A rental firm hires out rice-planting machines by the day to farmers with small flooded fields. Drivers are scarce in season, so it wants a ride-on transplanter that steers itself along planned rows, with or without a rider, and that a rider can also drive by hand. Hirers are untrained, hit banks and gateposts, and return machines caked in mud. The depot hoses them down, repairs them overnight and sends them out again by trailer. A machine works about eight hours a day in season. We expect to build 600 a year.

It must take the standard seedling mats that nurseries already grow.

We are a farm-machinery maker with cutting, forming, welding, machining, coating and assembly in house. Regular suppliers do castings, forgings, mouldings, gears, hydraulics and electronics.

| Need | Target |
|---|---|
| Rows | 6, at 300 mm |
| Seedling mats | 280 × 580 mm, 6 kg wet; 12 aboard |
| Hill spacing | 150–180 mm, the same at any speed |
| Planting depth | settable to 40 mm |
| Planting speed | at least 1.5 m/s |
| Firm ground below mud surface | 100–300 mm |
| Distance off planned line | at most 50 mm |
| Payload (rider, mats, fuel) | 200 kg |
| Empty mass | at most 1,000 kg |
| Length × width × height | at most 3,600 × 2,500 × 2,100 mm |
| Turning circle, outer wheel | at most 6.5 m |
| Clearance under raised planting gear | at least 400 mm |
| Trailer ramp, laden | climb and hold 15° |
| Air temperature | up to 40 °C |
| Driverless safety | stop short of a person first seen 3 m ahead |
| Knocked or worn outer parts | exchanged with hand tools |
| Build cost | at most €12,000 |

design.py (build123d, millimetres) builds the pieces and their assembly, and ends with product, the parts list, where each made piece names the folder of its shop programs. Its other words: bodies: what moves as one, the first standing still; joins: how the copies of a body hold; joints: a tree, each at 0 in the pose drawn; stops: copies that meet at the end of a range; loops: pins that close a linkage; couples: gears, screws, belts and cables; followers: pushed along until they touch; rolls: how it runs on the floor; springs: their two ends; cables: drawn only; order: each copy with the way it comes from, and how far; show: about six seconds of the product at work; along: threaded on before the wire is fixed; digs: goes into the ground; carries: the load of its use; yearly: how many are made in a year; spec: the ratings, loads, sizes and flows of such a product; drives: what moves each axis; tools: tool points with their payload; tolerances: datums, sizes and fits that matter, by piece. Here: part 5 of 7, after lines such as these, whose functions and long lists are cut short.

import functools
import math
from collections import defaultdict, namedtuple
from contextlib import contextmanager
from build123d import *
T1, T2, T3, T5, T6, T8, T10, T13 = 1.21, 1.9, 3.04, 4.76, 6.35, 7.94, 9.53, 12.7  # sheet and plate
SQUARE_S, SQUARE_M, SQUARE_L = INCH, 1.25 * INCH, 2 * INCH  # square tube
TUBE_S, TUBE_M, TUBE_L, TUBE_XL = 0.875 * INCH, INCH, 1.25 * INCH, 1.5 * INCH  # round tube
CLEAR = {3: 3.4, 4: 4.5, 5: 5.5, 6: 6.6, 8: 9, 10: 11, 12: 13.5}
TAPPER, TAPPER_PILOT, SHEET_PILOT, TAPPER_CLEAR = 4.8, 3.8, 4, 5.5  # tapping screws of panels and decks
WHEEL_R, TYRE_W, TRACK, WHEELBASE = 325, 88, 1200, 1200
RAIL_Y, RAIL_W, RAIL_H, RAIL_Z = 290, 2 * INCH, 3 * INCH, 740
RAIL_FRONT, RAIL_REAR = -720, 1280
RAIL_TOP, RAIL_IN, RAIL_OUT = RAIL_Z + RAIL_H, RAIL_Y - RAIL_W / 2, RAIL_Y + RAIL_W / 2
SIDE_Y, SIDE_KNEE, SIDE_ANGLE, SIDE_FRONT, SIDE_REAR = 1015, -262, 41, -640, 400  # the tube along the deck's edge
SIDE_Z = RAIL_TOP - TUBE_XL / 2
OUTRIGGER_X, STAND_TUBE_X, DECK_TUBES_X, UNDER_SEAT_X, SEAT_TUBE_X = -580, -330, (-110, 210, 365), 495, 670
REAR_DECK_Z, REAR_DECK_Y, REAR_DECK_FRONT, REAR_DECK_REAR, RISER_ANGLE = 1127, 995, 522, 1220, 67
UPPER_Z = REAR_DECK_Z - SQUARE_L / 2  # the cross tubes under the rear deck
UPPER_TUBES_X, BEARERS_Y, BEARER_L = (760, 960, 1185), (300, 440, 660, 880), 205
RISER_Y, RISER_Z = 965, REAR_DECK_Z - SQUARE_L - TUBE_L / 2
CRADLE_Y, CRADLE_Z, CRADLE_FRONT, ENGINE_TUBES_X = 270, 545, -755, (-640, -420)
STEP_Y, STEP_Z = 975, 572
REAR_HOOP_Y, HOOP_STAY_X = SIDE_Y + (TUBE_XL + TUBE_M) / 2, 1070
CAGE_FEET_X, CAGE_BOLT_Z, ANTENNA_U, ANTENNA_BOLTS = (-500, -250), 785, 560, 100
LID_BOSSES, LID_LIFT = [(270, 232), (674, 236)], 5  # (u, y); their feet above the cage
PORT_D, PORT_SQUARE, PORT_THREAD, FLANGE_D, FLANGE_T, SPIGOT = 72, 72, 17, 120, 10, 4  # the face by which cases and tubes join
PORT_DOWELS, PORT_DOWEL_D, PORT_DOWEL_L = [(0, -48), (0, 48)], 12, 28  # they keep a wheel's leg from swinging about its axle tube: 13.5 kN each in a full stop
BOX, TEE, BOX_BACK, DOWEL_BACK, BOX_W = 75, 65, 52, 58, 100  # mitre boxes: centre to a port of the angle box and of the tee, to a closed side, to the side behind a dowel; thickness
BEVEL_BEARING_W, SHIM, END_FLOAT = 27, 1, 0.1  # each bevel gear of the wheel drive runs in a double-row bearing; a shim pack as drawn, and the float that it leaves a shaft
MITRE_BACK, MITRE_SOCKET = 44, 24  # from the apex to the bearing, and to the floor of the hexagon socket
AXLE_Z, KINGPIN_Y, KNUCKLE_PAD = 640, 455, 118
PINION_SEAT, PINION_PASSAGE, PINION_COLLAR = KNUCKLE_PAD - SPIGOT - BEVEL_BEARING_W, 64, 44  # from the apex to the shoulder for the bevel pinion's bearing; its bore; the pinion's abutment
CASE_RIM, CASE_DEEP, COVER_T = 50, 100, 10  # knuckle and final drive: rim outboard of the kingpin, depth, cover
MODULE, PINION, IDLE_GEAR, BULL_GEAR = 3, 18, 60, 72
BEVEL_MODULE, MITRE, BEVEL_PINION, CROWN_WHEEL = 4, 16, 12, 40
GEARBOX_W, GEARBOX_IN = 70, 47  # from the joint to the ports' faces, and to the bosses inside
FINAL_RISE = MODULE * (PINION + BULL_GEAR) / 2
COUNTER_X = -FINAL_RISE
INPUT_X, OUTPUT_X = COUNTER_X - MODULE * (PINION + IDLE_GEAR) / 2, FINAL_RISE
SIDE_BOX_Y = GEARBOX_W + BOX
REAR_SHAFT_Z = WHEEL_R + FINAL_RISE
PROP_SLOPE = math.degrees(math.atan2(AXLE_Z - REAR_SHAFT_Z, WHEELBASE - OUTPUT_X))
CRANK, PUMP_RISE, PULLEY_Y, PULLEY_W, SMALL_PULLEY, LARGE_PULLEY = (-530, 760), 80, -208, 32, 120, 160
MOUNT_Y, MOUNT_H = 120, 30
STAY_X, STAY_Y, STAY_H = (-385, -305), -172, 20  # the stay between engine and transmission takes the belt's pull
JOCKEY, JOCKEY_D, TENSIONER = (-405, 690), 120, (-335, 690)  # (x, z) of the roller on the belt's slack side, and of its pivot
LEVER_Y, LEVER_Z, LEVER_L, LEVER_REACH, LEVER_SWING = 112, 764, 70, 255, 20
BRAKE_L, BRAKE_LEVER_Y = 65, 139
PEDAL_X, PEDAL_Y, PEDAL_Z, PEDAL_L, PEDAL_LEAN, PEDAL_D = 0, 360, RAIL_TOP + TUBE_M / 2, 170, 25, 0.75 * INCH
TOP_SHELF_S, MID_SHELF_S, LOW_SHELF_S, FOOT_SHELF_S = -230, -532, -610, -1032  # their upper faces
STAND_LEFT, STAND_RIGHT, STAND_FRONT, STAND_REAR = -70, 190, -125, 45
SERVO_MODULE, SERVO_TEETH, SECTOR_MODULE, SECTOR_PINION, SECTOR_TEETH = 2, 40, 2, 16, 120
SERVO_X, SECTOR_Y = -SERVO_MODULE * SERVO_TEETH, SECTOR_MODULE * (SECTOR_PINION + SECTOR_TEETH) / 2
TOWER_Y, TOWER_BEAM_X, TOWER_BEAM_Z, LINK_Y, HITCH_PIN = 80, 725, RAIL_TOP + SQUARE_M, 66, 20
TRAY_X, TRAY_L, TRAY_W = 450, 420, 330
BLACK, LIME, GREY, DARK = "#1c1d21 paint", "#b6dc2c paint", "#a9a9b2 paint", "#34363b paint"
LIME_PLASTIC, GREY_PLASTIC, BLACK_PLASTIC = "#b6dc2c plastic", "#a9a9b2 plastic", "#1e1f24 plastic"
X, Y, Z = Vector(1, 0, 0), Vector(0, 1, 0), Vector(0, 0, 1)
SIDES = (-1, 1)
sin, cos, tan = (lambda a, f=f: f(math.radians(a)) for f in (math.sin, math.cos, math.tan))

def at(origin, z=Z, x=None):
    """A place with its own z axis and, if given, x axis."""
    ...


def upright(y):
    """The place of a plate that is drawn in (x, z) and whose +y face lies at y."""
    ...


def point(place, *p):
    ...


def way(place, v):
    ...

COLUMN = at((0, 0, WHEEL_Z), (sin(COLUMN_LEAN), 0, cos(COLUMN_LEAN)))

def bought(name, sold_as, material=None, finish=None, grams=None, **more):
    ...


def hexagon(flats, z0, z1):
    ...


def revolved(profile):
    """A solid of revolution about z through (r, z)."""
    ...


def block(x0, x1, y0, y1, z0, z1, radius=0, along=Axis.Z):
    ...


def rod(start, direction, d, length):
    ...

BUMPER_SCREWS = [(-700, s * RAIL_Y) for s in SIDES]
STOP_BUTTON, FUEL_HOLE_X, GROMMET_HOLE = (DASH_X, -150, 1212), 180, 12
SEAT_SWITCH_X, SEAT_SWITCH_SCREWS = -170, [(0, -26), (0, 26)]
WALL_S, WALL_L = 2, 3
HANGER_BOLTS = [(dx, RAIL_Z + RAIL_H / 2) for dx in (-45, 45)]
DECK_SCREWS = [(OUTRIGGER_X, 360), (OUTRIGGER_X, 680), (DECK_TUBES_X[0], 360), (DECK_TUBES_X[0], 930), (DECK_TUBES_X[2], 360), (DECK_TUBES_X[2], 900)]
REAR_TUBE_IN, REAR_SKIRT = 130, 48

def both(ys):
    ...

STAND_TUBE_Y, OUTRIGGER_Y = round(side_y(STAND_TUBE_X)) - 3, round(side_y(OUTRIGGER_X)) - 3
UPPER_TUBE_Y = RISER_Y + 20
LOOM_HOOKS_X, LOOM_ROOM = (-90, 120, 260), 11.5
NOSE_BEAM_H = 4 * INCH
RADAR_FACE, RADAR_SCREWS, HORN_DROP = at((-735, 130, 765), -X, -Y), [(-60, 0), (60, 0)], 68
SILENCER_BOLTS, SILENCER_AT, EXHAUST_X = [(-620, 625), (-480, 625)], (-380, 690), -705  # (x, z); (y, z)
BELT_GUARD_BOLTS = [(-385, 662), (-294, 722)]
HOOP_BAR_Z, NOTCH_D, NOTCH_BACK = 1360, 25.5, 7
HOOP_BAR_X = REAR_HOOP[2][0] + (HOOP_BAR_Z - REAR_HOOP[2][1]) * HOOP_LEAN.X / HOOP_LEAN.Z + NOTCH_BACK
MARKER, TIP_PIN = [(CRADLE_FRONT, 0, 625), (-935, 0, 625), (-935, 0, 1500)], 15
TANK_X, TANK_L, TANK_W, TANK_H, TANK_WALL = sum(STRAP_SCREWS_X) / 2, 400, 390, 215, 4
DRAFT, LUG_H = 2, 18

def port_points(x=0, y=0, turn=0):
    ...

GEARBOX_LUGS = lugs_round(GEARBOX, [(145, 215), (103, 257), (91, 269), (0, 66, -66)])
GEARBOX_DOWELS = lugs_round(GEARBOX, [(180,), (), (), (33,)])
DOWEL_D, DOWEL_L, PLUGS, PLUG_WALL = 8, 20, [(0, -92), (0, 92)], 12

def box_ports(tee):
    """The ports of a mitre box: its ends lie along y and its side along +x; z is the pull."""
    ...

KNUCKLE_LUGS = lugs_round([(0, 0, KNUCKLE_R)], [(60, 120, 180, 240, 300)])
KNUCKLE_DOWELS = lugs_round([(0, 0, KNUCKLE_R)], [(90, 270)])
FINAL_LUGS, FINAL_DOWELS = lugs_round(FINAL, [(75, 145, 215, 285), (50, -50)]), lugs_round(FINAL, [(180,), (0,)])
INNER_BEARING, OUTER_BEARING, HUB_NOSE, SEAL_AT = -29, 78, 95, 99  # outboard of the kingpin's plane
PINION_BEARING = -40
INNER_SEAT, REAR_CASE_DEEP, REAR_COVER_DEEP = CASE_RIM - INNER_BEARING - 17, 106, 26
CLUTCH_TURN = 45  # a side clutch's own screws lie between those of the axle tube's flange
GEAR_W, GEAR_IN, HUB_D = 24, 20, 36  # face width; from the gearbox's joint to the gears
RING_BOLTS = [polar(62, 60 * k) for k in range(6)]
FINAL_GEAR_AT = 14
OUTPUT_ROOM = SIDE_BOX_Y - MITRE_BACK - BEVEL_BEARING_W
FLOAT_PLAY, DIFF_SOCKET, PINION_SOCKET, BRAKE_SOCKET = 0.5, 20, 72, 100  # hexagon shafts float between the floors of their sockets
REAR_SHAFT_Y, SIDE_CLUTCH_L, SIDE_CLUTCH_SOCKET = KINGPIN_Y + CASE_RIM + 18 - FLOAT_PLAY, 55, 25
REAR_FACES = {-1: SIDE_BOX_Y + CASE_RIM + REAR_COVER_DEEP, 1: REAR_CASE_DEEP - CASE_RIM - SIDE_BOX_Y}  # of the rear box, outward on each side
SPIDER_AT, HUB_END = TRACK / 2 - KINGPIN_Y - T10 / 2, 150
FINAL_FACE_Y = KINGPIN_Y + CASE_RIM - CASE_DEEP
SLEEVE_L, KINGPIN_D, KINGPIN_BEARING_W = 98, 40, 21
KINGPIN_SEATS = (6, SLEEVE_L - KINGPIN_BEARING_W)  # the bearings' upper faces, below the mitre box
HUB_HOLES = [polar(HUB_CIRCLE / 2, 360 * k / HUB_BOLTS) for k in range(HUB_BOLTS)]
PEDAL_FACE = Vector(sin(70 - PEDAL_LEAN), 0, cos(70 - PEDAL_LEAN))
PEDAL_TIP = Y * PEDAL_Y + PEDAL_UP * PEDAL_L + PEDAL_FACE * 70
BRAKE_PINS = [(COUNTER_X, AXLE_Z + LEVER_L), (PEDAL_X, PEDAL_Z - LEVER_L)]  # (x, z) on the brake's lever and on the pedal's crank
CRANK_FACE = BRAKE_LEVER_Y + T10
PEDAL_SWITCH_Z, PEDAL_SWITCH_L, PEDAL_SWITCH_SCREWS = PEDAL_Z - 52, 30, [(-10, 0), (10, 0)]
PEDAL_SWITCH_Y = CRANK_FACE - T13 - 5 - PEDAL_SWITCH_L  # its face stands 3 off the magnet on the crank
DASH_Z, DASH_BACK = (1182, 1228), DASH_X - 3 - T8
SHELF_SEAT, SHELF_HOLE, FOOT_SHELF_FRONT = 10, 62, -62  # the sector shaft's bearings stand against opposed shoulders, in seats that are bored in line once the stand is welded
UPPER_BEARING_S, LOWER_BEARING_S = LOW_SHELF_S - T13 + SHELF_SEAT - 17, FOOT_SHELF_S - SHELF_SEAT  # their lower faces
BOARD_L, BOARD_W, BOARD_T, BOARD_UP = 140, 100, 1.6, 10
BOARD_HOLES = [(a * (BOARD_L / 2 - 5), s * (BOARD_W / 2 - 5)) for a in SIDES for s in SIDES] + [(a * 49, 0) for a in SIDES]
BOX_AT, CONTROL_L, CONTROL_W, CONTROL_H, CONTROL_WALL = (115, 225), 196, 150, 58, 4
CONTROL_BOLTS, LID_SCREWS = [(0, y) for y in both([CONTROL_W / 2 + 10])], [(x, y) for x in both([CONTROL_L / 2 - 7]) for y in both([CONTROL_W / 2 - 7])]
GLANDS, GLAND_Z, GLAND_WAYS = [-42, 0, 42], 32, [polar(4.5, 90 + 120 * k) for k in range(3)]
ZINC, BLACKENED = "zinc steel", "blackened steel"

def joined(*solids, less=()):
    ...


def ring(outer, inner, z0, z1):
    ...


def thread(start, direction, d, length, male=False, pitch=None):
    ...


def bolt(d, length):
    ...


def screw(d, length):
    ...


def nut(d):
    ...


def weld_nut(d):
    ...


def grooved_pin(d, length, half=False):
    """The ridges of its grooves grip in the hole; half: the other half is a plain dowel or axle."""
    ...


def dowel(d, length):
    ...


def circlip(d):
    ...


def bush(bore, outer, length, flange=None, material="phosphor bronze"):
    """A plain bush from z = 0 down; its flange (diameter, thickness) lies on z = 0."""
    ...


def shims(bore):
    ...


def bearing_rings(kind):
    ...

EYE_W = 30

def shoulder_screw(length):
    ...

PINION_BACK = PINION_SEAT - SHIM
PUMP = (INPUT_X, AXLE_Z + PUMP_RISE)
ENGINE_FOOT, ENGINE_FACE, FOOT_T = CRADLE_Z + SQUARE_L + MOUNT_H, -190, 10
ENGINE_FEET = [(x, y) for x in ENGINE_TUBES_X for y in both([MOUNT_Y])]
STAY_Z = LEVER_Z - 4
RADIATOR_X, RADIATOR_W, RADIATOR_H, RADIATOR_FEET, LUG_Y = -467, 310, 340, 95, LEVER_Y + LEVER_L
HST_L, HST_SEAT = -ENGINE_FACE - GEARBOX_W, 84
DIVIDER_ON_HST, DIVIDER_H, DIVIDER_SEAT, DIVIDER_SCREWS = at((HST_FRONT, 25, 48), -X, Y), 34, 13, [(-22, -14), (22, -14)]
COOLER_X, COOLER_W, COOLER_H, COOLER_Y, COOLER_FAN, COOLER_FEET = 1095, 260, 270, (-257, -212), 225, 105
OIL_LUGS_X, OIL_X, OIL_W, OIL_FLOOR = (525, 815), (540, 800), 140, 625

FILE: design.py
@bought("Radar", "obstacle radar 77 GHz, 12 V 4 W, 150 degrees, 0.2 to 20 m, with switched alarm output 2 A, CAN, IP69K", "PA6", BLACK_PLASTIC, 180)
def make_radar():  # it looks through the plastic bumper
    return joined(block(-50, 50, -30, 30, 0, 26, 6), block(-68, 68, -10, 10, 0, 5, 4), less=[rod((x, y, 0), Z, CLEAR[5], 5) for x, y in RADAR_SCREWS])


@bought("Horn", "disc horn 12 V 18 W, 105 dB, with stud M6", "steel", BLACK, 160, threads=[thread((0, 0, 0), -Z, 6, 8, True)])
def make_horn():
    return revolved([(0, -8), (3, -8), (3, 0), (14, 0), (22, 12), (35, 14), (35, 24), (20, 28), (0, 28)])


@bought("Pedal switch", "magnetic safety switch 12 V 2 A, two contacts that its magnet holds closed, IP67", "PA6", BLACK_PLASTIC, 45, threads=[thread((x, y, 0), Z, 5, 10) for x, y in PEDAL_SWITCH_SCREWS])
def make_pedal_switch():
    return joined(block(-17, 17, -11, 11, 0, PEDAL_SWITCH_L, 3), less=[rod((x, y, 0), Z, 5, 10) for x, y in PEDAL_SWITCH_SCREWS])


@bought("Seat switch", "sealed diaphragm seat switch 12 V, closed by the rider's weight", "PA6", BLACK_PLASTIC, 40)
def make_seat_switch():
    return joined(block(-18, 18, -16, 16, 0, 24, 4), block(-9, 9, -34, 34, 0, 7.5, 4), ring(28, 0, -T5, 0), less=[rod((x, y, 0), Z, CLEAR[4], 7.5) for x, y in SEAT_SWITCH_SCREWS])

ENCLOSURE, LID_T = f"die-cast enclosure {CONTROL_L} x {CONTROL_W} x 63 with gasketed lid, flanges and six M25 entries, IP67", 5


@bought("Control box", ENCLOSURE, "aluminium", GREY, 620, threads=[thread((x, y, BOARD_UP), -Z, 3, 7) for x, y in BOARD_HOLES] + [thread((x, y, CONTROL_H), -Z, 4, 12) for x, y in LID_SCREWS])
def make_control_box():
    half_l, half_w = CONTROL_L / 2, CONTROL_W / 2
    with BuildPart() as box:
        add([block(-half_l, half_l, -half_w, half_w, 0, CONTROL_H, 8), block(-40, 40, -half_w - 18, half_w + 18, 0, 3, 6)])
        add(block(CONTROL_WALL - half_l, half_l - CONTROL_WALL, CONTROL_WALL - half_w, half_w - CONTROL_WALL, 2.5, CONTROL_H, 4), mode=Mode.SUBTRACT)
    holes = [rod((x, y, BOARD_UP), -Z, 3, 7) for x, y in BOARD_HOLES] + [rod((x, y, CONTROL_H), -Z, 4, 12) for x, y in LID_SCREWS] + [rod((x, y, 0), Z, CLEAR[5], 3) for x, y in CONTROL_BOLTS]
    return joined(box.part, *[rod((x, y, 0), Z, 7, BOARD_UP) for x, y in BOARD_HOLES], *[rod((x, y, 0), Z, 11, CONTROL_H) for x, y in LID_SCREWS], less=holes + [rod((-half_l, y, GLAND_Z), X, 25.3, CONTROL_L) for y in GLANDS])


@bought("Control lid", ENCLOSURE, "aluminium", GREY, 260)
def make_control_lid():  # its gasket lies in a groove of the rim
    half_l, half_w = CONTROL_L / 2, CONTROL_W / 2
    return joined(block(-half_l, half_l, -half_w, half_w, 0, LID_T, 8), less=[block(13 - half_l, half_l - 13, 13 - half_w, half_w - 13, 0, LID_T / 2, 6)] + [rod((x, y, 0), Z, CLEAR[4], LID_T) for x, y in LID_SCREWS])


WIRE, SUPPLY_LEAD, GLAND_L = 6, 10, 26


def gland_body(ways, d):
    return joined(ring(25, 0, -10, 0), hexagon(29, 0, 5), ring(25, 0, 5, 10), hexagon(29, 10, GLAND_L), less=[rod((x, y, -10), Z, d + 0.2, GLAND_L + 10) for x, y in ways])


@bought("Gland", f"cable gland M25 x 1.5 with a seal for three cables of {WIRE}, IP68", "PA6", BLACK_PLASTIC, 16, threads=[thread((0, 0, 0), -Z, 25, 10, True, 1.5)])
def make_gland():
    return gland_body(GLAND_WAYS, WIRE)


@bought("Supply gland", f"cable gland M25 x 1.5 for one cable of {SUPPLY_LEAD}, IP68", "PA6", BLACK_PLASTIC, 16, threads=[thread((0, 0, 0), -Z, 25, 10, True, 1.5)])
def make_supply_gland():
    return gland_body([(0, 0)], SUPPLY_LEAD)


@bought("Gland nut", "lock nut M25 x 1.5 for cable glands", "PA6", BLACK_PLASTIC, 3, threads=[thread((0, 0, 0), Z, 25, 6, False, 1.5)])
def make_gland_nut():
    return joined(hexagon(32, 0, 6), less=[ring(25, 0, 0, 6)])


STOP = "sealed emergency stop for vehicles, 22 mm, 2 NC, 12 V, IP67"


@bought("Stop button", STOP, "PA6", BLACK_PLASTIC, 35, threads=[thread((0, 0, -0.5), -Z, 22, 12.5, True, 1.5)])
def make_stop_button():
    return joined(ring(29.5, 0, 0, 11), ring(22, 0, -13, 0), block(-7.5, 7.5, -7.5, 7.5, -45, -13), less=[ring(18.3, 0, 5, 11)])


@bought("Stop button head", STOP, "PA6", "red plastic", 15)
def make_stop_button_head():
    return revolved([(0, 10.2), (9, 10.2), (9, 20), (20, 20), (20, 30), (17, 36), (10, 39), (0, 39)])


@bought("Stop button nut", STOP, "PA6", BLACK_PLASTIC, 3, threads=[thread((0, 0, 0), Z, 22, 6, False, 1.5)])
def make_stop_button_nut():
    return ring(29, 22, 0, 6)


KEY_SWITCH, HAND_LEVER = "sealed key switch for vehicles, 22 mm: off, run, and start against a spring", "sealed single-lever joystick, 22 mm, CAN: fore and aft with friction hold, sideways with spring return"
PANEL_THREAD = [thread((0, 0, -0.5), -Z, 22, 12.5, True, 1.5)]


def panel_unit(height, socket):
    return joined(revolved([(0, 0), (14.5, 0), (14.5, 4), (socket / 2 + 2, height), (0, height)]), ring(22, 0, -13, 0), ring(19, 0, -45, -13), less=[ring(socket + 0.1, 0, 1, height)])


@bought("Key switch", KEY_SWITCH, "PA6", BLACK_PLASTIC, 55, threads=PANEL_THREAD)
def make_key_switch():
    return panel_unit(7, 14)


@bought("Key", KEY_SWITCH, "brass", "chrome", 15)
def make_key():
    return joined(ring(14, 0, 1.05, 7), block(-1, 1, -4, 4, 7, 14), block(-2, 2, -12, 12, 14, 34, 6, Axis.X))


@bought("Hand lever base", HAND_LEVER, "PA6", "black rubber", 70, threads=PANEL_THREAD)
def make_hand_lever_base():  # for speed and lift
    return panel_unit(24, 8)


@bought("Hand lever", HAND_LEVER, "PA6", BLACK_PLASTIC, 35)
def make_hand_lever():
    return revolved([(0, 1.05), (4, 1.05), (4, 50), (13, 66), (14, 76), (9, 83), (0, 84)])


@bought("Panel nut", "ring nut M22 x 1.5", "PA6", BLACK_PLASTIC, 3, threads=[thread((0, 0, 0), Z, 22, 6, False, 1.5)])
def make_panel_nut():
    return ring(29, 22, 0, 6)


@bought("Fuel filler", "push-in fuel filler 40 with vented cap, for 28 mm hose", "rubber NBR", BLACK_PLASTIC, 90)
def make_fuel_filler():
    return revolved([(0, -5), (13, -5), (13, -30), (15, -30), (15, -12), (20.1, -8), (20.1, 0), (30, 0), (30, 8), (26, 11), (0, 11)])


@bought("Tank grommet", "push-in tank grommet for a 34 mm hole and 28 mm hose, fuel-proof", "rubber NBR", "black rubber", 12)
def make_tank_grommet():
    return joined(ring(41, 28, 0, 3), ring(34.4, 28, -TANK_WALL - 4, 0))


OUTLET_L = 22


@bought("Tank outlet", "push-in tank outlet for a 13 mm hole, with strainer and hose barb, fuel-proof", "rubber NBR", "black rubber", 8)
def make_tank_outlet():
    return joined(ring(20, 4, 0, 3), ring(13.4, 4, -TANK_WALL - 4, 0), ring(7, 4, 3, OUTLET_L), ring(10, 4, -30, -TANK_WALL - 4))


GROMMET_DEEP = 6


@bought("Grommet", f"push-in rubber grommet with tapered nose, for a {GROMMET_HOLE} mm hole in a 2 mm panel, bore 8", "rubber NBR", "black rubber", 1)
def make_grommet():
    r = GROMMET_HOLE / 2
    return revolved([(4, 2), (9, 2), (9, 0), (r, 0), (r, -2), (r + 0.8, -2), (r - 0.5, -GROMMET_DEEP), (4, -GROMMET_DEEP)])


@bought("Ball stud", f"ball stud 10 with tapping thread {TAPPER} x 13", ZINC, ZINC, 5, threads=[thread((0, 0, 0), -Z, TAPPER, 13, True, -1.6)])
def make_ball_stud():
    neck = LID_LIFT + GROMMET_DEEP
    return joined(ring(TAPPER, 0, -13, 0), hexagon(12, 0, LID_LIFT - 2), ring(8, 0, 0, neck + 3), Solid.make_sphere(5).moved(Pos(0, 0, neck + 3)))


MASTER_REACH, POST_SCREW = 60, (17, 16, 7)


@bought("Master switch", "battery terminal clamp with master switch 200 A and 150 A fuse, insulated", "PA6", "red plastic", 190, threads=[thread((POST_SCREW[0], -1, POST_SCREW[2]), -Y, 6, 15)])
def make_master_switch():
    body = block(-MASTER_REACH - 12, 26, -16, 16, 0, 14, 3)
    return joined(body, rod((-MASTER_REACH, 0, 14), Z, 12, 4), rod((-MASTER_REACH / 2, 0, 14), Z, 26, 10), less=[ring(17, 0, 0, 14), block(0, 26, -1, 1, 0, 14), rod(POST_SCREW, -Y, 6, 32), rod(POST_SCREW, -Y, CLEAR[6], 16)])

# ================================================================ the machine: places, joins, joints and order of assembly
PLACES, BODIES, BODY_OF, AXES = defaultdict(list), defaultdict(list), {}, {}
JOINS, JOINTS, COUPLES, LOOPS, STEPS, CURRENT = [], [], [], [], [[]], ["frame"]
STOPS, FOLLOWERS, SPRINGS = [], [], []
SIDE_NAMES = {-1: "left", 1: "right"}
TEETH = {"Pinion": PINION, "Final pinion": PINION, "Gear": IDLE_GEAR, "Ring gear": BULL_GEAR, "Final gear": BULL_GEAR, "Bevel pinion": BEVEL_PINION, "Crown wheel": CROWN_WHEEL, "Rear crown wheel": CROWN_WHEEL, "Mitre gear": MITRE, "Through mitre gear": MITRE,
         "Stub mitre gear": MITRE, "Input mitre gear": MITRE, "Steering pinion": SECTOR_PINION, "Sector": SECTOR_TEETH, "Column gear": SERVO_TEETH, "Servo gear": SERVO_TEETH}


def listed(v):
    return [round(c, 6) for c in Vector(v)]


def place_of(copy):
    piece, number = copy.rsplit("-", 1)
    return PLACES[piece][int(number) - 1]


def copy_of(piece, place, body=None, **joins):
    PLACES[piece].append(place)
    copy = f"{piece}-{len(PLACES[piece])}"
    BODY_OF[copy] = body or CURRENT[-1]
    BODIES[BODY_OF[copy]].append(copy)
    for kind, others in joins.items():
        JOINS.extend([copy, other, kind] for other in ([others] if isinstance(others, str) else others))
    return copy


def step(copies, *moves, **more):
    """moves: the way out of its place, in straight lines."""
    how = {"path": [listed(m) for m in moves]} if len(moves) > 1 else {"from": listed(moves[0].normalized()), "travel": round(moves[0].length)} if moves else {}
    STEPS[-1].append({"put": list(copies), **how, **more})


def put(piece, place, *moves, body=None, **joins):
    copy = copy_of(piece, place, body, **joins)
    step([copy], *moves)
    return copy


def put_all(piece, places, *moves, **joins):
    copies = [copy_of(piece, place, **joins) for place in places]
    step(copies, *moves)
    return copies


def fasten(piece, face, points=((0, 0),), z=0, far=None, then=(), **joins):
    """Screws, nuts or pins on the face z of a place, whose z axis points the way they come from."""
    length = int(piece.rsplit("x", 1)[1]) if "x" in piece.split()[-1] else 20
    return [put(piece, face * Pos(x, y, z), way(face, Z) * (far or length + 4), *then, **joins) for x, y in points]


def through_bolts(d, length, face, grip, points, nuts_then=(), **way_out):
    fasten(bolt(d, length), face, points, **way_out)
    fasten(nut(d), face * Rot(180, 0, 0), [(x, -y) for x, y in points], grip, length - grip + 4, nuts_then)


@contextmanager
def group(name, *moves, **more):
    STEPS.append([])
    yield
    steps = STEPS.pop()
    STEPS[-1].append({"group": name, "steps": steps})
    step([f"@{name}"], *moves, **more)


@contextmanager
def moving(body):
    CURRENT.append(body)
    yield
    CURRENT.pop()


def joint(name, on, where, axis, kind="hinge", **more):
    AXES[name] = Vector(axis).normalized()
    JOINTS.append({"name": name, "type": kind, "on": on, "moves": name, "at": listed(where), "axis": listed(AXES[name]), **more})


def loop(a, b, where, axis, **more):
    LOOPS.append({"between": [a, b], "at": listed(where), "axis": listed(axis), **more})


def meshed(place, teeth, origin, axis, mate_teeth):
    """The place of a gear whose teeth lie in the gaps of the gear at place; bevel gears share their origin."""
    own, apart = way(place, Z), Vector(origin) - place.position
    apart -= own * apart.dot(own)
    contact, back = (apart.normalized(), -apart.normalized()) if apart.length > 1 else (axis, own)
    pitches = math.atan2(contact.dot(way(place, Y)), contact.dot(way(place, X))) * teeth / math.tau
    turn = (0.5 - pitches % 1) * 360 / mate_teeth
    return at(origin, axis, back * cos(turn) + own.cross(contact) * sin(turn))


def keyed(shaft, origin, axis):
    """A place on the same hexagon shaft."""
    return at(origin, axis, way(shaft, X))


def geared(driver, follower):
    a, b = way(place_of(driver), Z), way(place_of(follower), Z)
    drive, follows = BODY_OF[driver], BODY_OF[follower]
    sense = -AXES[drive].dot(a) * AXES[follows].dot(a if abs(a.dot(b)) > 0.5 else b)
    COUPLES.append({"follows": follows, "drive": drive, "ratio": round(sense) * TEETH[driver.rsplit("-", 1)[0]] / TEETH[follower.rsplit("-", 1)[0]], "between": [follower, driver]})


def bearing(kind, place, housing, shaft_body, *moves, on=None):
    """Pressed into its housing, and onto a round journal."""
    outer, inner = bearing_rings(kind)
    rings = [copy_of(outer, place, BODY_OF[housing] if housing else None, press=housing or []), copy_of(inner, place, shaft_body, press=on or [])]
    step(rings, *moves)
    return rings


def flipped(place):
    return place * Rot(180, 0, 0)


def beside(s, y, t):
    """The place of a plate, drawn in (x, z), that fills y to y + t on side s."""
    return upright(y + t if s > 0 else -y)


def crosswise(x, y, z, s=1):
    return at((x, s * y, z), Y * s, X * s)


# ---------------------------------------------------------------- frame
TRAY_Z = RAIL_TOP - 25 - T6
TRAYS = {-1: at((TRAY_X + TRAY_L, -RAIL_OUT, TRAY_Z), Z, -X), 1: at((TRAY_X, RAIL_OUT, TRAY_Z))}
REARWARD, UP_COLUMN = way(COLUMN, X), way(COLUMN, Z)

def weld_frame():
    on_rails = RAIL_TOP + SQUARE_M / 2
    first = put("Middle deck tube", crosswise(DECK_TUBES_X[1], -SIDE_Y - 8, on_rails))
    rails = {s: put("Rail", at((RAIL_FRONT, s * RAIL_Y, RAIL_Z + RAIL_H / 2), X, Y), -Z * 100, weld=first) for s in SIDES}
    rear, stand, _ = [put(piece, crosswise(x, -y, on_rails), Z * 100, weld=rails.values()) for piece, x, y in (("Rear deck tube", DECK_TUBES_X[2], SIDE_Y + 8), ("Stand tube", STAND_TUBE_X, STAND_TUBE_Y), ("Seat tube", SEAT_TUBE_X, RAIL_OUT))]
    feet = [put("Beam foot", at((TOWER_BEAM_X - SQUARE_L / 2, s * RAIL_Y, RAIL_TOP + SQUARE_M / 2), X, Y), Z * 50, weld=rail) for s, rail in rails.items()]
    beam = put("Tower beam", crosswise(TOWER_BEAM_X, -RAIL_OUT, TOWER_BEAM_Z + SQUARE_L / 2), Z * 100, weld=feet)
    cradles = [put("Cradle plate", beside(s, CRADLE_Y, T8), -Z * 250, weld=rail) for s, rail in rails.items()]
    nose = put("Nose beam", crosswise(CRADLE_FRONT + SQUARE_L / 2, -CRADLE_Y, CRADLE_Z + NOSE_BEAM_H / 2), -Z * 150, weld=cradles)
    engine_tubes = [put("Engine tube", crosswise(x, -CRADLE_Y, CRADLE_Z + SQUARE_L / 2), -Z * 100, weld=cradles) for x in ENGINE_TUBES_X]
    for tube, x in zip(engine_tubes, ENGINE_TUBES_X):
        put_all("Mount sleeve", [Pos(x, y, CRADLE_Z) for y in both([MOUNT_Y])], -Z * 60, weld=tube)
    for s, rail in rails.items():
        put_all("Hanger sleeve", [crosswise(x + dx, RAIL_IN, z, s) for x in (0, WHEELBASE) for dx, z in HANGER_BOLTS], Y * s * 60, weld=rail)
        put_all("Cage sleeve", [crosswise(x, RAIL_IN, CAGE_BOLT_Z, s) for x in CAGE_FEET_X], Y * s * 60, weld=rail)
        put(weld_nut(5), flipped(Pos(BUMPER_SCREWS[0][0], s * RAIL_Y, RAIL_TOP - WALL_L)), -Z * 10, -X * 80, weld=rail)
    put("Marker rod", Location(), -X * 100, weld=nose)
    with group("steering stand", X * 150, Z * 1000):
        spine = put("Stand spine", beside(1, STAND_RIGHT, T8), weld=[stand, engine_tubes[1]])
        shelves = [put(piece, COLUMN * Pos(0, 0, top - t), -Y * 400, weld=spine) for piece, top, t in (("Foot shelf", FOOT_SHELF_S, T13), ("Low shelf", LOW_SHELF_S, T13), ("Middle shelf", MID_SHELF_S, T8), ("Top shelf", TOP_SHELF_S, T8))]
        put("Shelf gusset", COLUMN * at((FOOT_SHELF_FRONT + 6, 0, FOOT_SHELF_S), X, Y), -Y * 400, weld=[spine, shelves[0]])
        side = put("Stand cheek", beside(-1, -STAND_LEFT, T8), -Y * 300, weld=shelves[1:])
        put("Dash bracket", at((DASH_BACK, 0, 0), X, Y), X * 100, weld=[spine, side])
    front = put("Front deck tube", crosswise(DECK_TUBES_X[0], -SIDE_Y - 8, on_rails), X * 200, Z * 100, weld=rails.values())
    second = put("Middle deck tube", crosswise((DECK_TUBES_X[0] + DECK_TUBES_X[1]) / 2, -SIDE_Y - 8, on_rails), Z * 100, weld=rails.values())
    put("Seat tube", crosswise(UNDER_SEAT_X, -RAIL_OUT, on_rails), Z * 100, weld=rails.values())
    put("Switch bracket", upright(PEDAL_SWITCH_Y), -Z * 60, weld=second)
    put("Radar bracket", RADAR_FACE * Pos(0, 0, -T5), Z * 60, weld=nose)
    put("Pedal sleeve", crosswise(PEDAL_X, CRANK_FACE + FLOAT_PLAY, PEDAL_Z), Z * 60, weld=rails[1])
    carriers, posts, hoops = [], {}, []
    for s, rail in rails.items():
        outrigger = put("Outrigger", crosswise(OUTRIGGER_X, sum(y for _, y in DECK_SCREWS[:2]) - OUTRIGGER_Y, on_rails, s), Z * 100, weld=rail)
        edge = put("Side tube", at((0, 0, SIDE_Z), Z * s, X), -Z * 100, weld=[outrigger, stand, front, second, first, rear])
        for place, out in gusset_places(s, TUBE_XL / 2, T10):
            put("Hoop bracket", place, out * 30, weld=edge)
        rung = put("Step", Pos(0, s * STEP_Y, 0), -Z * 300, weld=[front, first])
        put("Step tread", Pos(sum(DECK_TUBES_X[:2]) / 2, s * STEP_Y, STEP_Z + TUBE_S / 2), Z * 30, weld=rung)
        carriers.append(put("Riser tube", Pos(0, s * RISER_Y, 0), -Z * 30, X * 100, weld=rear))
        stay = put("Hoop stay", at((HOOP_STAY_X - s * T10 / 2, 0, RISER_Z), X * s, Y * s), Y * s * 60, weld=carriers[-1])
        with group(f"{SIDE_NAMES[s]} rear hoop", Y * s * 60):
            hoops.append(put("Rear hoop", Pos(0, s * REAR_HOOP_Y, 0), weld=[edge, stay]))
            put("Hoop bar", at((HOOP_BAR_X, s * REAR_HOOP_Y, HOOP_BAR_Z), X, Z), -Z * 215, -X * 6.2, Y * s * 40, weld=hoops[-1])
        put_all("Loom hook", [at((x, 0, 0), Z, X * s) for x in LOOM_HOOKS_X], -Z * 80, weld=rail)
        posts[s] = [put("Post", Pos(x, s * RAIL_Y, RAIL_TOP), Z * 100, weld=rail) for x in UPPER_TUBES_X[1:]]
        put_all("Cage pad", [Pos(x, 0, CAGE_BOLT_Z) * beside(s, RAIL_IN - T10, T10) for x in CAGE_FEET_X], -Y * s * 20, Z * 100, weld=rail)
        for x in [INPUT_X + LEVER_REACH, *OIL_LUGS_X, COOLER_X - COOLER_FEET, COOLER_X + COOLER_FEET] if s < 0 else [RADIATOR_X + dx for dx in both([RADIATOR_FEET])]:
            put("Lug", at((x, s * LUG_Y, LEVER_Z), Z, X * s), -Y * s * 50, weld=rail)
        put("Battery tray" if s < 0 else "Control tray", TRAYS[s], -Z * 150, weld=rail)
    towers = [put("Tower plate", beside(s, TOWER_Y, T8), X * 600, weld=beam) for s in SIDES]
    upper = put("Upper front tube", crosswise(UPPER_TUBES_X[0], -UPPER_TUBE_Y, UPPER_Z), Z * 100, weld=carriers + towers)
    put_all("Deck bearer", [at((UPPER_TUBES_X[0] - SQUARE_L / 2, y, REAR_DECK_Z - SQUARE_M / 2), -X) for y in both(BEARERS_Y)], Z * 60, weld=upper)
    put("Upper middle tube", crosswise(UPPER_TUBES_X[1], -UPPER_TUBE_Y, UPPER_Z), Z * 100, weld=carriers + towers + [p[0] for p in posts.values()])
    for s, carrier in zip(SIDES, carriers):
        put("Upper rear tube", crosswise(UPPER_TUBES_X[2], REAR_TUBE_IN, UPPER_Z, s), Z * 100, weld=[carrier, posts[s][1]])
    put("Rear rail", Location(), X * 100, weld=hoops)
    put("Marker tip", Pos(*MARKER[-1]) * Pos(0, 0, -2 * TIP_PIN), Z * 50)
    put(grooved_pin(3, 24), at(Vector(MARKER[-1]) - Z * TIP_PIN - Y * 12, Y), -Y * 40, press="Marker rod-1")


# ---------------------------------------------------------------- drive line
def end_screw(place, d, body=None):
    """A thick washer and a bolt in the end of a shaft."""
    with moving(body or CURRENT[-1]):
        put("Hub washer" if d == 10 else "End washer", place, way(place, Z) * 20)
        fasten(bolt(d, 25 if d == 10 else 20), place, z=T5)


def gear_in_bearing(name, piece, place, back, housing, body, kind="Bevel bearing"):
    with group(name, way(place, Z) * 80):
        gear = put(piece, place, body=body)
        if piece == "Bevel pinion":  # the shims set its mounting depth
            put(shims(35), place * Pos(0, 0, PINION_BACK), way(place, Z) * 40, body=body)
        bearing(kind, place * Pos(0, 0, back), housing, body, way(place, Z) * 80, on=gear)
    return gear


def fill_box(name, place, tee, *gears):
    """A mitre box with its gears (piece, place, body), the driver first."""
    box = put("Tee box" if tee else "Angle box", place)
    pair = [gear_in_bearing(f"{name} gear {k + 1}", piece, where, MITRE_BACK, box, body, "Gear bearing" if tee else "Bevel bearing") for k, (piece, where, body) in enumerate(gears)]
    MESHES.append(pair)
    return box


def ports(place, tee):
    return [place * port for port in box_ports(tee)]


def port_screws(port, length=25, z=FLANGE_T):
    fasten(screw(8, length), port, port_points(), z)


def flanged_tube(piece, first, second, hanger=None):
    along = way(first, Z)
    tube = put(piece, first * Pos(0, 0, FLANGE_T))
    if hanger:
        put(*hanger, along * 500, weld=tube)
    put("Flange", first, -along * 30, weld=tube)
    outer = put("Dowelled flange" if hanger else "Flange", second, along * 30, weld=tube)
    if hanger:
        fasten(dowel(PORT_DOWEL_D, PORT_DOWEL_L), flipped(second), PORT_DOWELS, -FLANGE_T, press=outer)


def hanger_at(piece, x, z, s):
    return piece, Pos(x, 0, z) * beside(s, RAIL_OUT, T13)


def close_wheel_case(name, case, cover_piece, rim, lugs, dowels, shaft, extra=None):
    """The cover, with its bearing and seal, on a knuckle or a final case."""
    out = way(rim, Z)
    fasten(grooved_pin(DOWEL_D, DOWEL_L, True), rim, dowels, -DOWEL_L / 2, press=case)
    with group(f"{name} cover", out * 130):
        cover = put(cover_piece, rim)
        bearing("Wheel bearing", shaft * Pos(0, 0, OUTER_BEARING), cover, name, -out * 60)
        if extra:
            bearing("Small bearing", extra, cover, "rear shaft", -out * 30)
        put("Hub seal", shaft * Pos(0, 0, SEAL_AT), out * 20, press=cover)
    fasten(screw(8, 25), rim, lugs, COVER_T)


def wheel_shaft(name, shaft, case):
    out = way(shaft, Z)
    with group(f"{name} shaft", out * 120):
        put("Wheel shaft", shaft * Pos(0, 0, INNER_BEARING + FLOAT_PLAY), body=name)
        bearing("Wheel bearing", shaft * Pos(0, 0, INNER_BEARING), case, name, -out * 40)
        end_screw(flipped(shaft * Pos(0, 0, INNER_BEARING)), 10, name)
    put("Wheel spacer", shaft * Pos(0, 0, INNER_BEARING + 17), out * 180, body=name)
    put(shims(35), shaft * Pos(0, 0, FINAL_GEAR_AT - SHIM), out * 160, body=name)


MESHES, WHEELS = [], {}
PROP_WAY = Vector(cos(PROP_SLOPE), 0, -sin(PROP_SLOPE))
DIFF = at((0, 0, AXLE_Z), Y, X)
COUNTER = meshed(DIFF, BULL_GEAR, (COUNTER_X, 0, AXLE_Z), Y, PINION)
MOTOR = meshed(COUNTER, IDLE_GEAR, (INPUT_X, 0, AXLE_Z), -Y, PINION)
OUTPUT = meshed(DIFF, BULL_GEAR, (OUTPUT_X, 0, AXLE_Z), Y, PINION)
SIDE_BOXES = {-1: at((OUTPUT_X, -SIDE_BOX_Y, AXLE_Z), PROP_WAY.cross(Y), PROP_WAY), 1: at((OUTPUT_X, SIDE_BOX_Y, AXLE_Z), -Z, X)}
OUTPUT_MITRES = {s: keyed(OUTPUT, box.position, -Y * s) for s, box in SIDE_BOXES.items()}
TAKE_OFFS = {s: meshed(OUTPUT_MITRES[s], MITRE, box.position, way(box, X), MITRE) for s, box in SIDE_BOXES.items()}
HST_FACE, BRAKE_FACE = at((INPUT_X, -GEARBOX_W, AXLE_Z), -Y, X), at((COUNTER_X, GEARBOX_W, AXLE_Z), Y, -X)
LEVERS = {"speed lever": at((INPUT_X, -LEVER_Y, LEVER_Z), Z, -Y), "brake lever": at((COUNTER_X, BRAKE_LEVER_Y, AXLE_Z), Y, Z)}


def gearbox_side(s):
    half, box = at((0, 0, AXLE_Z), Y * s, X), SIDE_BOXES[s]
    case = put(f"{SIDE_NAMES[s].capitalize()} gearbox half", half)
    face = ports(box, False)[0]
    put("Pilot ring", face, Y * s * 20)
    with group(f"{SIDE_NAMES[s]} side box", Y * s * 60):
        fill_box(f"{SIDE_NAMES[s]} side box", box, False, ("Mitre gear", OUTPUT_MITRES[s], "output shaft"), ("Mitre gear" if s < 0 else "Stub mitre gear", TAKE_OFFS[s], "propeller shaft" if s < 0 else "power take-off"))
    port_screws(face, 30, GEARBOX_W - GEARBOX_IN - 9)
    bearing("Small bearing", keyed(COUNTER, (COUNTER_X, s * GEARBOX_IN, AXLE_Z), Y * s), case, "countershaft", -Y * s * 70)
    return case


def build_gearbox():
    on_line = lambda shaft, y: keyed(shaft, (shaft.position.X, y, AXLE_Z), Y)
    left = gearbox_side(-1)
    with moving("countershaft"):
        put("Countershaft", on_line(COUNTER, FLOAT_PLAY - GEARBOX_IN - 16), Y * 100)
        first_gear = put("Gear", flipped(COUNTER), Y * 160)
        put("Counter spacer", on_line(COUNTER, -GEAR_IN), Y * 130)
        put(shims(26), on_line(COUNTER, -SHIM - END_FLOAT), Y * 110)
        second_pinion = put("Pinion", COUNTER, Y * 110)
    with moving("output shaft"):
        put("Output shaft", on_line(OUTPUT, MITRE_SOCKET + FLOAT_PLAY - SIDE_BOX_Y), Y * 130)
        put("Long output spacer", on_line(OUTPUT, -OUTPUT_ROOM), Y * 210)
        put(shims(26), on_line(OUTPUT, -SHIM - END_FLOAT), Y * 130)
        output_gear = put("Pinion", OUTPUT, Y * 130)
        put("Short output spacer", on_line(OUTPUT, GEARBOX_IN), Y * 80)
    with moving("differential"), group("differential", Y * 200):
        differential = put("Differential", DIFF)
        ring_gear = put("Ring gear", DIFF, Y * 60)
        fasten(screw(8, 25), flipped(DIFF), RING_BOLTS, -12)
    joint_face = at((0, 0, AXLE_Z), Y, X)
    fasten(grooved_pin(DOWEL_D, DOWEL_L, True), joint_face, [(x, -z) for x, z in GEARBOX_DOWELS], -DOWEL_L / 2, press=left)
    with group("right gearbox half", Y * 150):
        right = gearbox_side(1)
    fasten(screw(8, 35), joint_face, GEARBOX_LUGS, LUG_H)
    fasten("Oil plug", joint_face, PLUGS, GEARBOX_W)
    for s, case in ((-1, left), (1, right)):
        bearing("Gear bearing", keyed(DIFF, (0, s * (GEARBOX_W - SPIGOT - 17), AXLE_Z), Y * s), case, "differential", Y * s * 40, on=differential)
    with group("transmission", -Y * 110):
        step([copy_of("Transmission", HST_FACE), copy_of("Motor shaft", MOTOR, "travel"), copy_of("Pump shaft", at((PUMP[0], PULLEY_Y, PUMP[1]), -Y), "pump"), copy_of("Swash plate shaft", LEVERS["speed lever"], "speed lever")])
        first_pinion = put("Pinion", MOTOR, Y * 60, body="travel")
        end_screw(flipped(MOTOR), 8, "travel")
        put("Flow divider", HST_FACE * DIVIDER_ON_HST, -X * 40)
        fasten(screw(6, 25), HST_FACE * DIVIDER_ON_HST, DIVIDER_SCREWS, DIVIDER_SEAT)
    port_screws(HST_FACE, 100, HST_SEAT)
    put("Pump pulley", place_of("Pump shaft-1"), -Y * 50, body="pump")
    end_screw(place_of("Pump shaft-1") * Pos(0, 0, PULLEY_W), 8, "pump")
    step([copy_of("Brake", BRAKE_FACE), copy_of("Brake hub", keyed(COUNTER, BRAKE_FACE.position, Y), "countershaft"), copy_of("Brake cam", LEVERS["brake lever"], "brake lever")], Y * 60)
    port_screws(BRAKE_FACE, 80, BRAKE_L)
    for name, place in LEVERS.items():
        put("Lever", place, way(place, Z) * 30, body=name)
        end_screw(place * Pos(0, 0, T10), 8, name)
    clutch = at(SIDE_BOXES[1].position, X, Y)
    step([copy_of("PTO clutch", clutch), copy_of("Clutch input hub", TAKE_OFFS[1], "power take-off"), copy_of("Clutch output shaft", clutch, "power take-off")], X * 80)
    port_screws(clutch, 35, BOX + 20)
    MESHES.extend([(first_pinion, first_gear), (second_pinion, ring_gear), (ring_gear, output_gear)])
    for name, place in (("travel", MOTOR), ("countershaft", COUNTER), ("differential", DIFF), ("output shaft", OUTPUT)):
        joint(name, "frame", place.position, -Y)
    for name, place in (("propeller shaft", TAKE_OFFS[-1]), ("power take-off", TAKE_OFFS[1])):
        joint(name, "frame", place.position, way(place, Z))
    joint("pump", "frame", place_of("Pump shaft-1").position, -Y)


def build_front_leg(s):
    side, out = SIDE_NAMES[s], Y * s
    knuckle, leg, wheel = f"{side} kingpin", f"{side} leg shaft", f"{side} front wheel"
    top, centre = Vector(0, s * KINGPIN_Y, AXLE_Z), Vector(0, s * KINGPIN_Y, WHEEL_R)
    box = at(top, -X * s, -Z)
    inboard, below = ports(box, False)
    driver = keyed(DIFF, top, -out)
    upper = meshed(driver, MITRE, top, -Z, MITRE)
    lower = keyed(upper, centre, Z)
    shaft = WHEELS[wheel] = meshed(lower, BEVEL_PINION, centre, out, CROWN_WHEEL)
    pad, gearbox_port = at(centre + Z * KNUCKLE_PAD), at((0, s * GEARBOX_W, AXLE_Z), out, X)
    with group(f"{side} front axle tube", out * 60):
        flanged_tube("Front axle tube", gearbox_port, inboard, hanger_at("Front hanger", 0, AXLE_Z, s))
    port_screws(gearbox_port)
    put("Half shaft", keyed(DIFF, (0, s * (DIFF_SOCKET + FLOAT_PLAY), AXLE_Z), out), out * 400, body="differential")
    with group(f"{side} leg", out * 120):
        with moving(knuckle):
            case = put("Knuckle", at(centre + out * CASE_RIM, -out, Z))
            wheel_shaft(wheel, shaft, case)
            crown = put("Crown wheel", shaft, out * 160, body=wheel)
            put(shims(35), shaft * Pos(0, 0, OUTER_BEARING - SHIM), out * 90, body=wheel)  # they set the backlash
            close_wheel_case(wheel, case, "Knuckle cover", at(centre + out * CASE_RIM, out, Z), KNUCKLE_LUGS, KNUCKLE_DOWELS, shaft)
            pinion = gear_in_bearing(f"{side} bevel pinion", "Bevel pinion", lower, PINION_SEAT, case, leg)
            kingpin = put("Kingpin", pad, Z * 30)
            put("Steering arm", pad * Pos(0, 0, FLANGE_T + T13 / 2) * Rot(90 - 90 * s, 0, 0) * Pos(0, 0, -T13 / 2), Z * 150)
            port_screws(pad, 35, FLANGE_T + T13)
        with group(f"{side} kingpin sleeve", Z * 150):
            sleeve = put("Kingpin sleeve", below)
            for seat, move in zip(KINGPIN_SEATS, (Z * 50, -Z * 30)):
                bearing("Kingpin bearing", below * Pos(0, 0, seat), sleeve, knuckle, move, on=kingpin)
        put(circlip(KINGPIN_D), flipped(below * Pos(0, 0, KINGPIN_SEATS[0])), Z * 30, body=knuckle, snap=kingpin)
        put("Leg shaft", lower * Pos(0, 0, PINION_SOCKET + FLOAT_PLAY), Z * 230, body=leg)
        with group(f"{side} leg box", Z * 80):
            fill_box(f"{side} leg box", box, False, ("Mitre gear", driver, "differential"), ("Mitre gear", upper, leg))
        port_screws(below)
    port_screws(inboard)
    MESHES.append((pinion, crown))
    joint(knuckle, "frame", centre, Z)
    joint(leg, "frame", centre, Z)
    joint(wheel, knuckle, centre + out * (TRACK / 2 - KINGPIN_Y), -Y)


def build_rear_box(apex, driver, cross):
    """The propeller shaft runs fast and light; crown wheel and final drives make the torque."""
    case = put("Rear case", at(apex - Y * CASE_RIM, Y, -PROP_WAY))
    rim = at(apex - Y * CASE_RIM, -Y, -PROP_WAY)
    bearing("Wheel bearing", cross * Pos(0, 0, INNER_BEARING), case, "rear shaft", -Y * 100)
    with moving("rear shaft"):
        put("Crown shaft", cross * Pos(0, 0, CASE_RIM - REAR_CASE_DEEP - SIDE_CLUTCH_SOCKET + FLOAT_PLAY), -Y * 150)
        put("Wheel spacer", cross * Pos(0, 0, INNER_BEARING + 17), -Y * 130)
        put(shims(35), cross * Pos(0, 0, FINAL_GEAR_AT - SHIM), -Y * 110)
        crown = put("Rear crown wheel", cross, -Y * 110)
        put(shims(35), cross * Pos(0, 0, CASE_RIM - SHIM), -Y * 70)
    fasten(grooved_pin(DOWEL_D, DOWEL_L, True), rim, KNUCKLE_DOWELS, -DOWEL_L / 2, press=case)
    with group("rear cover", -Y * 70):
        bearing("Wheel bearing", cross * Pos(0, 0, CASE_RIM), put("Rear cover", rim), "rear shaft", Y * 30)
    fasten(screw(8, 25), rim, KNUCKLE_LUGS, COVER_T)
    MESHES.append((gear_in_bearing("rear bevel pinion", "Bevel pinion", driver, PINION_SEAT, case, "propeller shaft"), crown))


def build_rear_axle():
    apex = Vector(WHEELBASE, -SIDE_BOX_Y, REAR_SHAFT_Z)
    driver = keyed(TAKE_OFFS[-1], apex, -PROP_WAY)
    cross = meshed(driver, BEVEL_PINION, apex, -Y, CROWN_WHEEL)
    start, front = ports(SIDE_BOXES[-1], False)[1], at(apex - PROP_WAY * KNUCKLE_PAD, -PROP_WAY, Y)
    with group("propeller tube", PROP_WAY * 60):
        flanged_tube("Propeller tube", start, front)
    port_screws(start)
    put("Propeller shaft", TAKE_OFFS[-1] * Pos(0, 0, MITRE_SOCKET + FLOAT_PLAY), PROP_WAY * 1000, body="propeller shaft")
    with group("rear axle", PROP_WAY * 120):
        build_rear_box(apex, driver, cross)
        for s in SIDES:
            side, out = SIDE_NAMES[s], Y * s
            wheel, centre = f"{side} rear wheel", Vector(WHEELBASE, s * KINGPIN_Y, WHEEL_R)
            high = keyed(cross, centre + Z * FINAL_RISE, out)
            shaft = WHEELS[wheel] = meshed(high, PINION, centre, out, BULL_GEAR)
            clutch, face = at((WHEELBASE, s * REAR_FACES[s], REAR_SHAFT_Z), out, X), at((WHEELBASE, s * FINAL_FACE_Y, REAR_SHAFT_Z), -out, Z)
            port = clutch * Pos(0, 0, SIDE_CLUTCH_L)
            step([copy_of("Side clutch", clutch), copy_of("Side clutch input", keyed(cross, clutch.position, out), "rear shaft"), copy_of("Side clutch output", keyed(cross, port.position, -out), "rear shaft")], out * 50)
            fasten(screw(8, 25), clutch, port_points(turn=CLUTCH_TURN), FLANGE_T, far=SIDE_CLUTCH_L + 20)
            put(f"{side.capitalize()} rear shaft", keyed(cross, (WHEELBASE, s * REAR_SHAFT_Y, REAR_SHAFT_Z), -out), out * 50, body="rear shaft")
            with group(f"{side} rear axle tube", out * 620):
                flanged_tube(f"{side.capitalize()} axle tube", port, face, hanger_at("Rear hanger", WHEELBASE, REAR_SHAFT_Z, s))
            fasten(screw(8, 25), port, port_points(), FLANGE_T, far=72)
            case = put("Final case", at(centre + out * CASE_RIM, -out, Z), out * 150)
            port_screws(face)
            bearing("Small bearing", high * Pos(0, 0, PINION_BEARING), case, "rear shaft", out * 130)
            pinion = put("Final pinion", high, out * 110, body="rear shaft")
            wheel_shaft(wheel, shaft, case)
            gear = put("Final gear", shaft, out * 160, body=wheel)
            put("Final spacer", shaft * Pos(0, 0, FINAL_GEAR_AT + GEAR_W), out * 130, body=wheel)
            close_wheel_case(wheel, case, "Final cover", at(centre + out * CASE_RIM, out, Z), FINAL_LUGS, FINAL_DOWELS, shaft, high * Pos(0, 0, CASE_RIM))
            MESHES.append((pinion, gear))
            joint(wheel, "frame", centre + out * (TRACK / 2 - KINGPIN_Y), -Y)
    port_screws(front)
    joint("rear shaft", "frame", apex, Y)


def fit_drive_line():
    with group("drive line", -Z * 700):
        build_gearbox()
        for s in SIDES:
            build_front_leg(s)
        build_rear_axle()
    z, spots = HANGER_BOLTS[0][1], [(dx, 0) for dx, _ in HANGER_BOLTS]
    for s, x, over_lugs in ((-1, 0, []), (-1, WHEELBASE, [Z * 30, X * 200]), (1, 0, [])):
        through_bolts(12, 80, at((x, s * (RAIL_OUT + T13), z), Y * s, X), T13 + RAIL_W, spots, over_lugs, far=340, then=[-Z * 200])
    through_bolts(12, 80, at((WHEELBASE, RAIL_IN, z), -Y, X), T13 + RAIL_W, spots, [Y * 320, -Z * 200], then=[X * 200])  # heads inside, where the cardan shaft passes


def fit_wheels():
    for name, shaft in WHEELS.items():
        out, middle = way(shaft, Z), shaft * Pos(0, 0, TRACK / 2 - KINGPIN_Y)
        with moving(name):
            put("Hub", shaft, out * 80)
            end_screw(shaft * Pos(0, 0, HUB_END), 10)
            with group(name, out * 150):
                spider = put("Spider", shaft * Pos(0, 0, SPIDER_AT))
                first = put("Rim half", middle, way(middle, Y) * 100, weld=spider)
                second = put("Rim half", middle * Rot(0, 0, 180), -way(middle, Y) * 100, weld=[spider, first])
                step([copy_of("Tyre", middle, overmould=[first, second])], in_place="poured")  # raw rubber is pressed and cured onto the rim in a mould
            fasten(bolt(10, 20), shaft, HUB_HOLES, SPIDER_AT + T10)


# ---------------------------------------------------------------- engine, levers and steering
def fit_actuator(piece, name, case_eye, rod_eye, axis, on, pushes, stroke, shoulder, *moves, then=()):
    """It swings on two shoulder screws."""
    place = at(case_eye, axis, rod_eye - case_eye)
    step([copy_of(piece, place, f"{name} case"), copy_of(f"{piece} rod", place, f"{name} rod")], *moves)
    for eye, body in ((case_eye, on), (rod_eye, pushes)):
        put(shoulder_screw(shoulder), at(eye, axis), axis * 56, *then, body=body)
    joint(f"{name} case", on, case_eye + axis * (EYE_W / 2), axis)
    joint(f"{name} rod", f"{name} case", rod_eye + axis * (EYE_W / 2), rod_eye - case_eye, "slide", range=[-stroke / 2, stroke / 2])
    loop(f"{name} rod", pushes, rod_eye + axis * (EYE_W / 2), axis)


def fit_pedal():
    pivot, (on_lever, on_crank) = Vector(PEDAL_X, 0, PEDAL_Z), [Vector(x, CRANK_FACE, z) for x, z in BRAKE_PINS]
    with moving("pedal"):
        pedal = put("Pedal", Pos(pivot), Y * 220)
        put("Pedal pad", at(pivot + PEDAL_TIP, PEDAL_FACE), PEDAL_FACE * 30)
        crank = put("Pedal crank", at(pivot + Y * (CRANK_FACE - T13), Y, -Z), -Y * 25)
        put(grooved_pin(6, 36), at(pivot + Vector(-18, CRANK_FACE - T13 / 2), X), -X * 45, press=pedal)
        put("Sensor magnet", at((PEDAL_X, CRANK_FACE - T13, PEDAL_SWITCH_Z), -Y), -Y * 20, glue=crank)
    switch = at((PEDAL_X, PEDAL_SWITCH_Y, PEDAL_SWITCH_Z), Y)
    put("Pedal switch", switch, Z * 120)
    fasten(screw(5, 12), flipped(switch), PEDAL_SWITCH_SCREWS, T5)
    put("Brake link", at(on_lever + Y * 0.2, Y, on_crank - on_lever), Y * 20, body="brake link")
    for pin, body in ((on_lever, "brake lever"), (on_crank, "pedal")):
        put(shoulder_screw(10), at(pin, Y), Y * 30, body=body)
    joint("brake lever", "frame", LEVERS["brake lever"].position, Y, range=[0, LEVER_SWING], holds_by=["Brake-1", "Brake cam-1"])
    STOPS.extend({"joint": "brake lever", "at": end, "between": ["Lever-2", "Brake-1"]} for end in (0, LEVER_SWING))
    joint("brake link", "brake lever", on_lever + Y * 5, Y)
    joint("pedal", "frame", pivot + Y * RAIL_Y, -Y)
    loop("brake link", "pedal", on_crank + Y * 5, Y)


def fit_engine():
    crank = at((CRANK[0], PULLEY_Y, CRANK[1]), -Y)
    roller = at((JOCKEY[0], PULLEY_Y, JOCKEY[1]), -Y)
    step([copy_of("Tensioner", Location()), copy_of("Tensioner roller", roller, "tensioner roller")], Y * 3, -X * 60, Y * 15, Z * 400)
    fasten(bolt(10, 20), upright(-CRADLE_Y - T8), [TENSIONER])
    fasten("Engine mount", Pos(0, 0, ENGINE_FOOT - MOUNT_H), ENGINE_FEET, far=40)
    fasten(bolt(8, 60), flipped(Pos(0, 0, CRADLE_Z)), ENGINE_FEET)
    with group("engine", Z * 650):
        step([copy_of("Engine", Location()), copy_of("Crankshaft", crank, "crank")])
        put("Engine pulley", crank, -Y * 50, body="crank")
        end_screw(crank * Pos(0, 0, PULLEY_W), 8, "crank")
    for x, y in ENGINE_FEET:
        fasten(nut(8), Pos(x, y, ENGINE_FOOT + FOOT_T), far=15, then=[X * math.copysign(38, x - CRANK[0]), -Z * 80, Y * math.copysign(45, -y), -Z * 220])
    put("Engine stay", Location(), Z * 34, X * 110, Z * 400)
    fasten(bolt(8, 35), Pos(0, STAY_Y, STAY_Z + STAY_H), [(x, 0) for x in STAY_X])
    step([copy_of("V-belt", upright(PULLEY_Y))], in_place="wound")  # an endless belt, laid over the pulleys with the tensioner held back
    put("Belt guard", upright(-CRADLE_Y - T8), -Y * 95, -X * 100, -Z * 250)
    fasten(bolt(8, 10), upright(-CRADLE_Y - T8 - T2), BELT_GUARD_BOLTS)
    put("Radiator", Location(), Z * 450)
    fasten(screw(6, 12), Pos(RADIATOR_X, LUG_Y, LEVER_Z + T10 + 4), [(x, 0) for x in both([RADIATOR_FEET])])
    put("Silencer", Location(), -Y * 60, -Z * 250)
    fasten(bolt(8, 16), upright(-CRADLE_Y - T8 - 5), SILENCER_BOLTS)
    joint("crank", "frame", crank.position, -Y)
    joint("tensioner roller", "frame", roller.position, -Y)
    COUPLES.append({"follows": "pump", "drive": "crank", "between": ["Pump pulley-1", "Engine pulley-1"], "belt": "V-belt-1"})
    COUPLES.append({"follows": "tensioner roller", "drive": "crank", "between": ["Tensioner roller-1", "Engine pulley-1"], "belt": "V-belt-1", "crossed": True})
    eye = point(LEVERS["speed lever"], LEVER_L, 0, T10)
    joint("speed lever", "frame", LEVERS["speed lever"].position, -Z, range=[-LEVER_SWING, LEVER_SWING])
    fit_actuator("Lever actuator", "speed lever actuator", eye + X * LEVER_REACH, eye, Z, "frame", "speed lever", 80, EYE_W, Z * 1, X * 1600)


SECTOR_AXIS = at(point(COLUMN, 0, SECTOR_Y, 0), UP_COLUMN, -Y)


def level(s, y=0):
    return COLUMN * Pos(0, y, s)


def on_sector(s):
    return SECTOR_AXIS * Pos(0, 0, s)


def fit_sector_bearings():
    bearing("Wheel bearing", on_sector(UPPER_BEARING_S), "Low shelf-1", "sector", -UP_COLUMN * 25, -Y * 600)
    bearing("Wheel bearing", on_sector(LOWER_BEARING_S), "Foot shelf-1", "sector", UP_COLUMN * 25, -Y * 120, -UP_COLUMN * 300)
    put("Sector sleeve", on_sector(LOWER_BEARING_S + 17), -Y * 120, -UP_COLUMN * 700, body="sector")
    put(bush(20, 24, 16, (28, 2)), level(LOW_SHELF_S), UP_COLUMN * 30, REARWARD * 80, press="Low shelf-1")
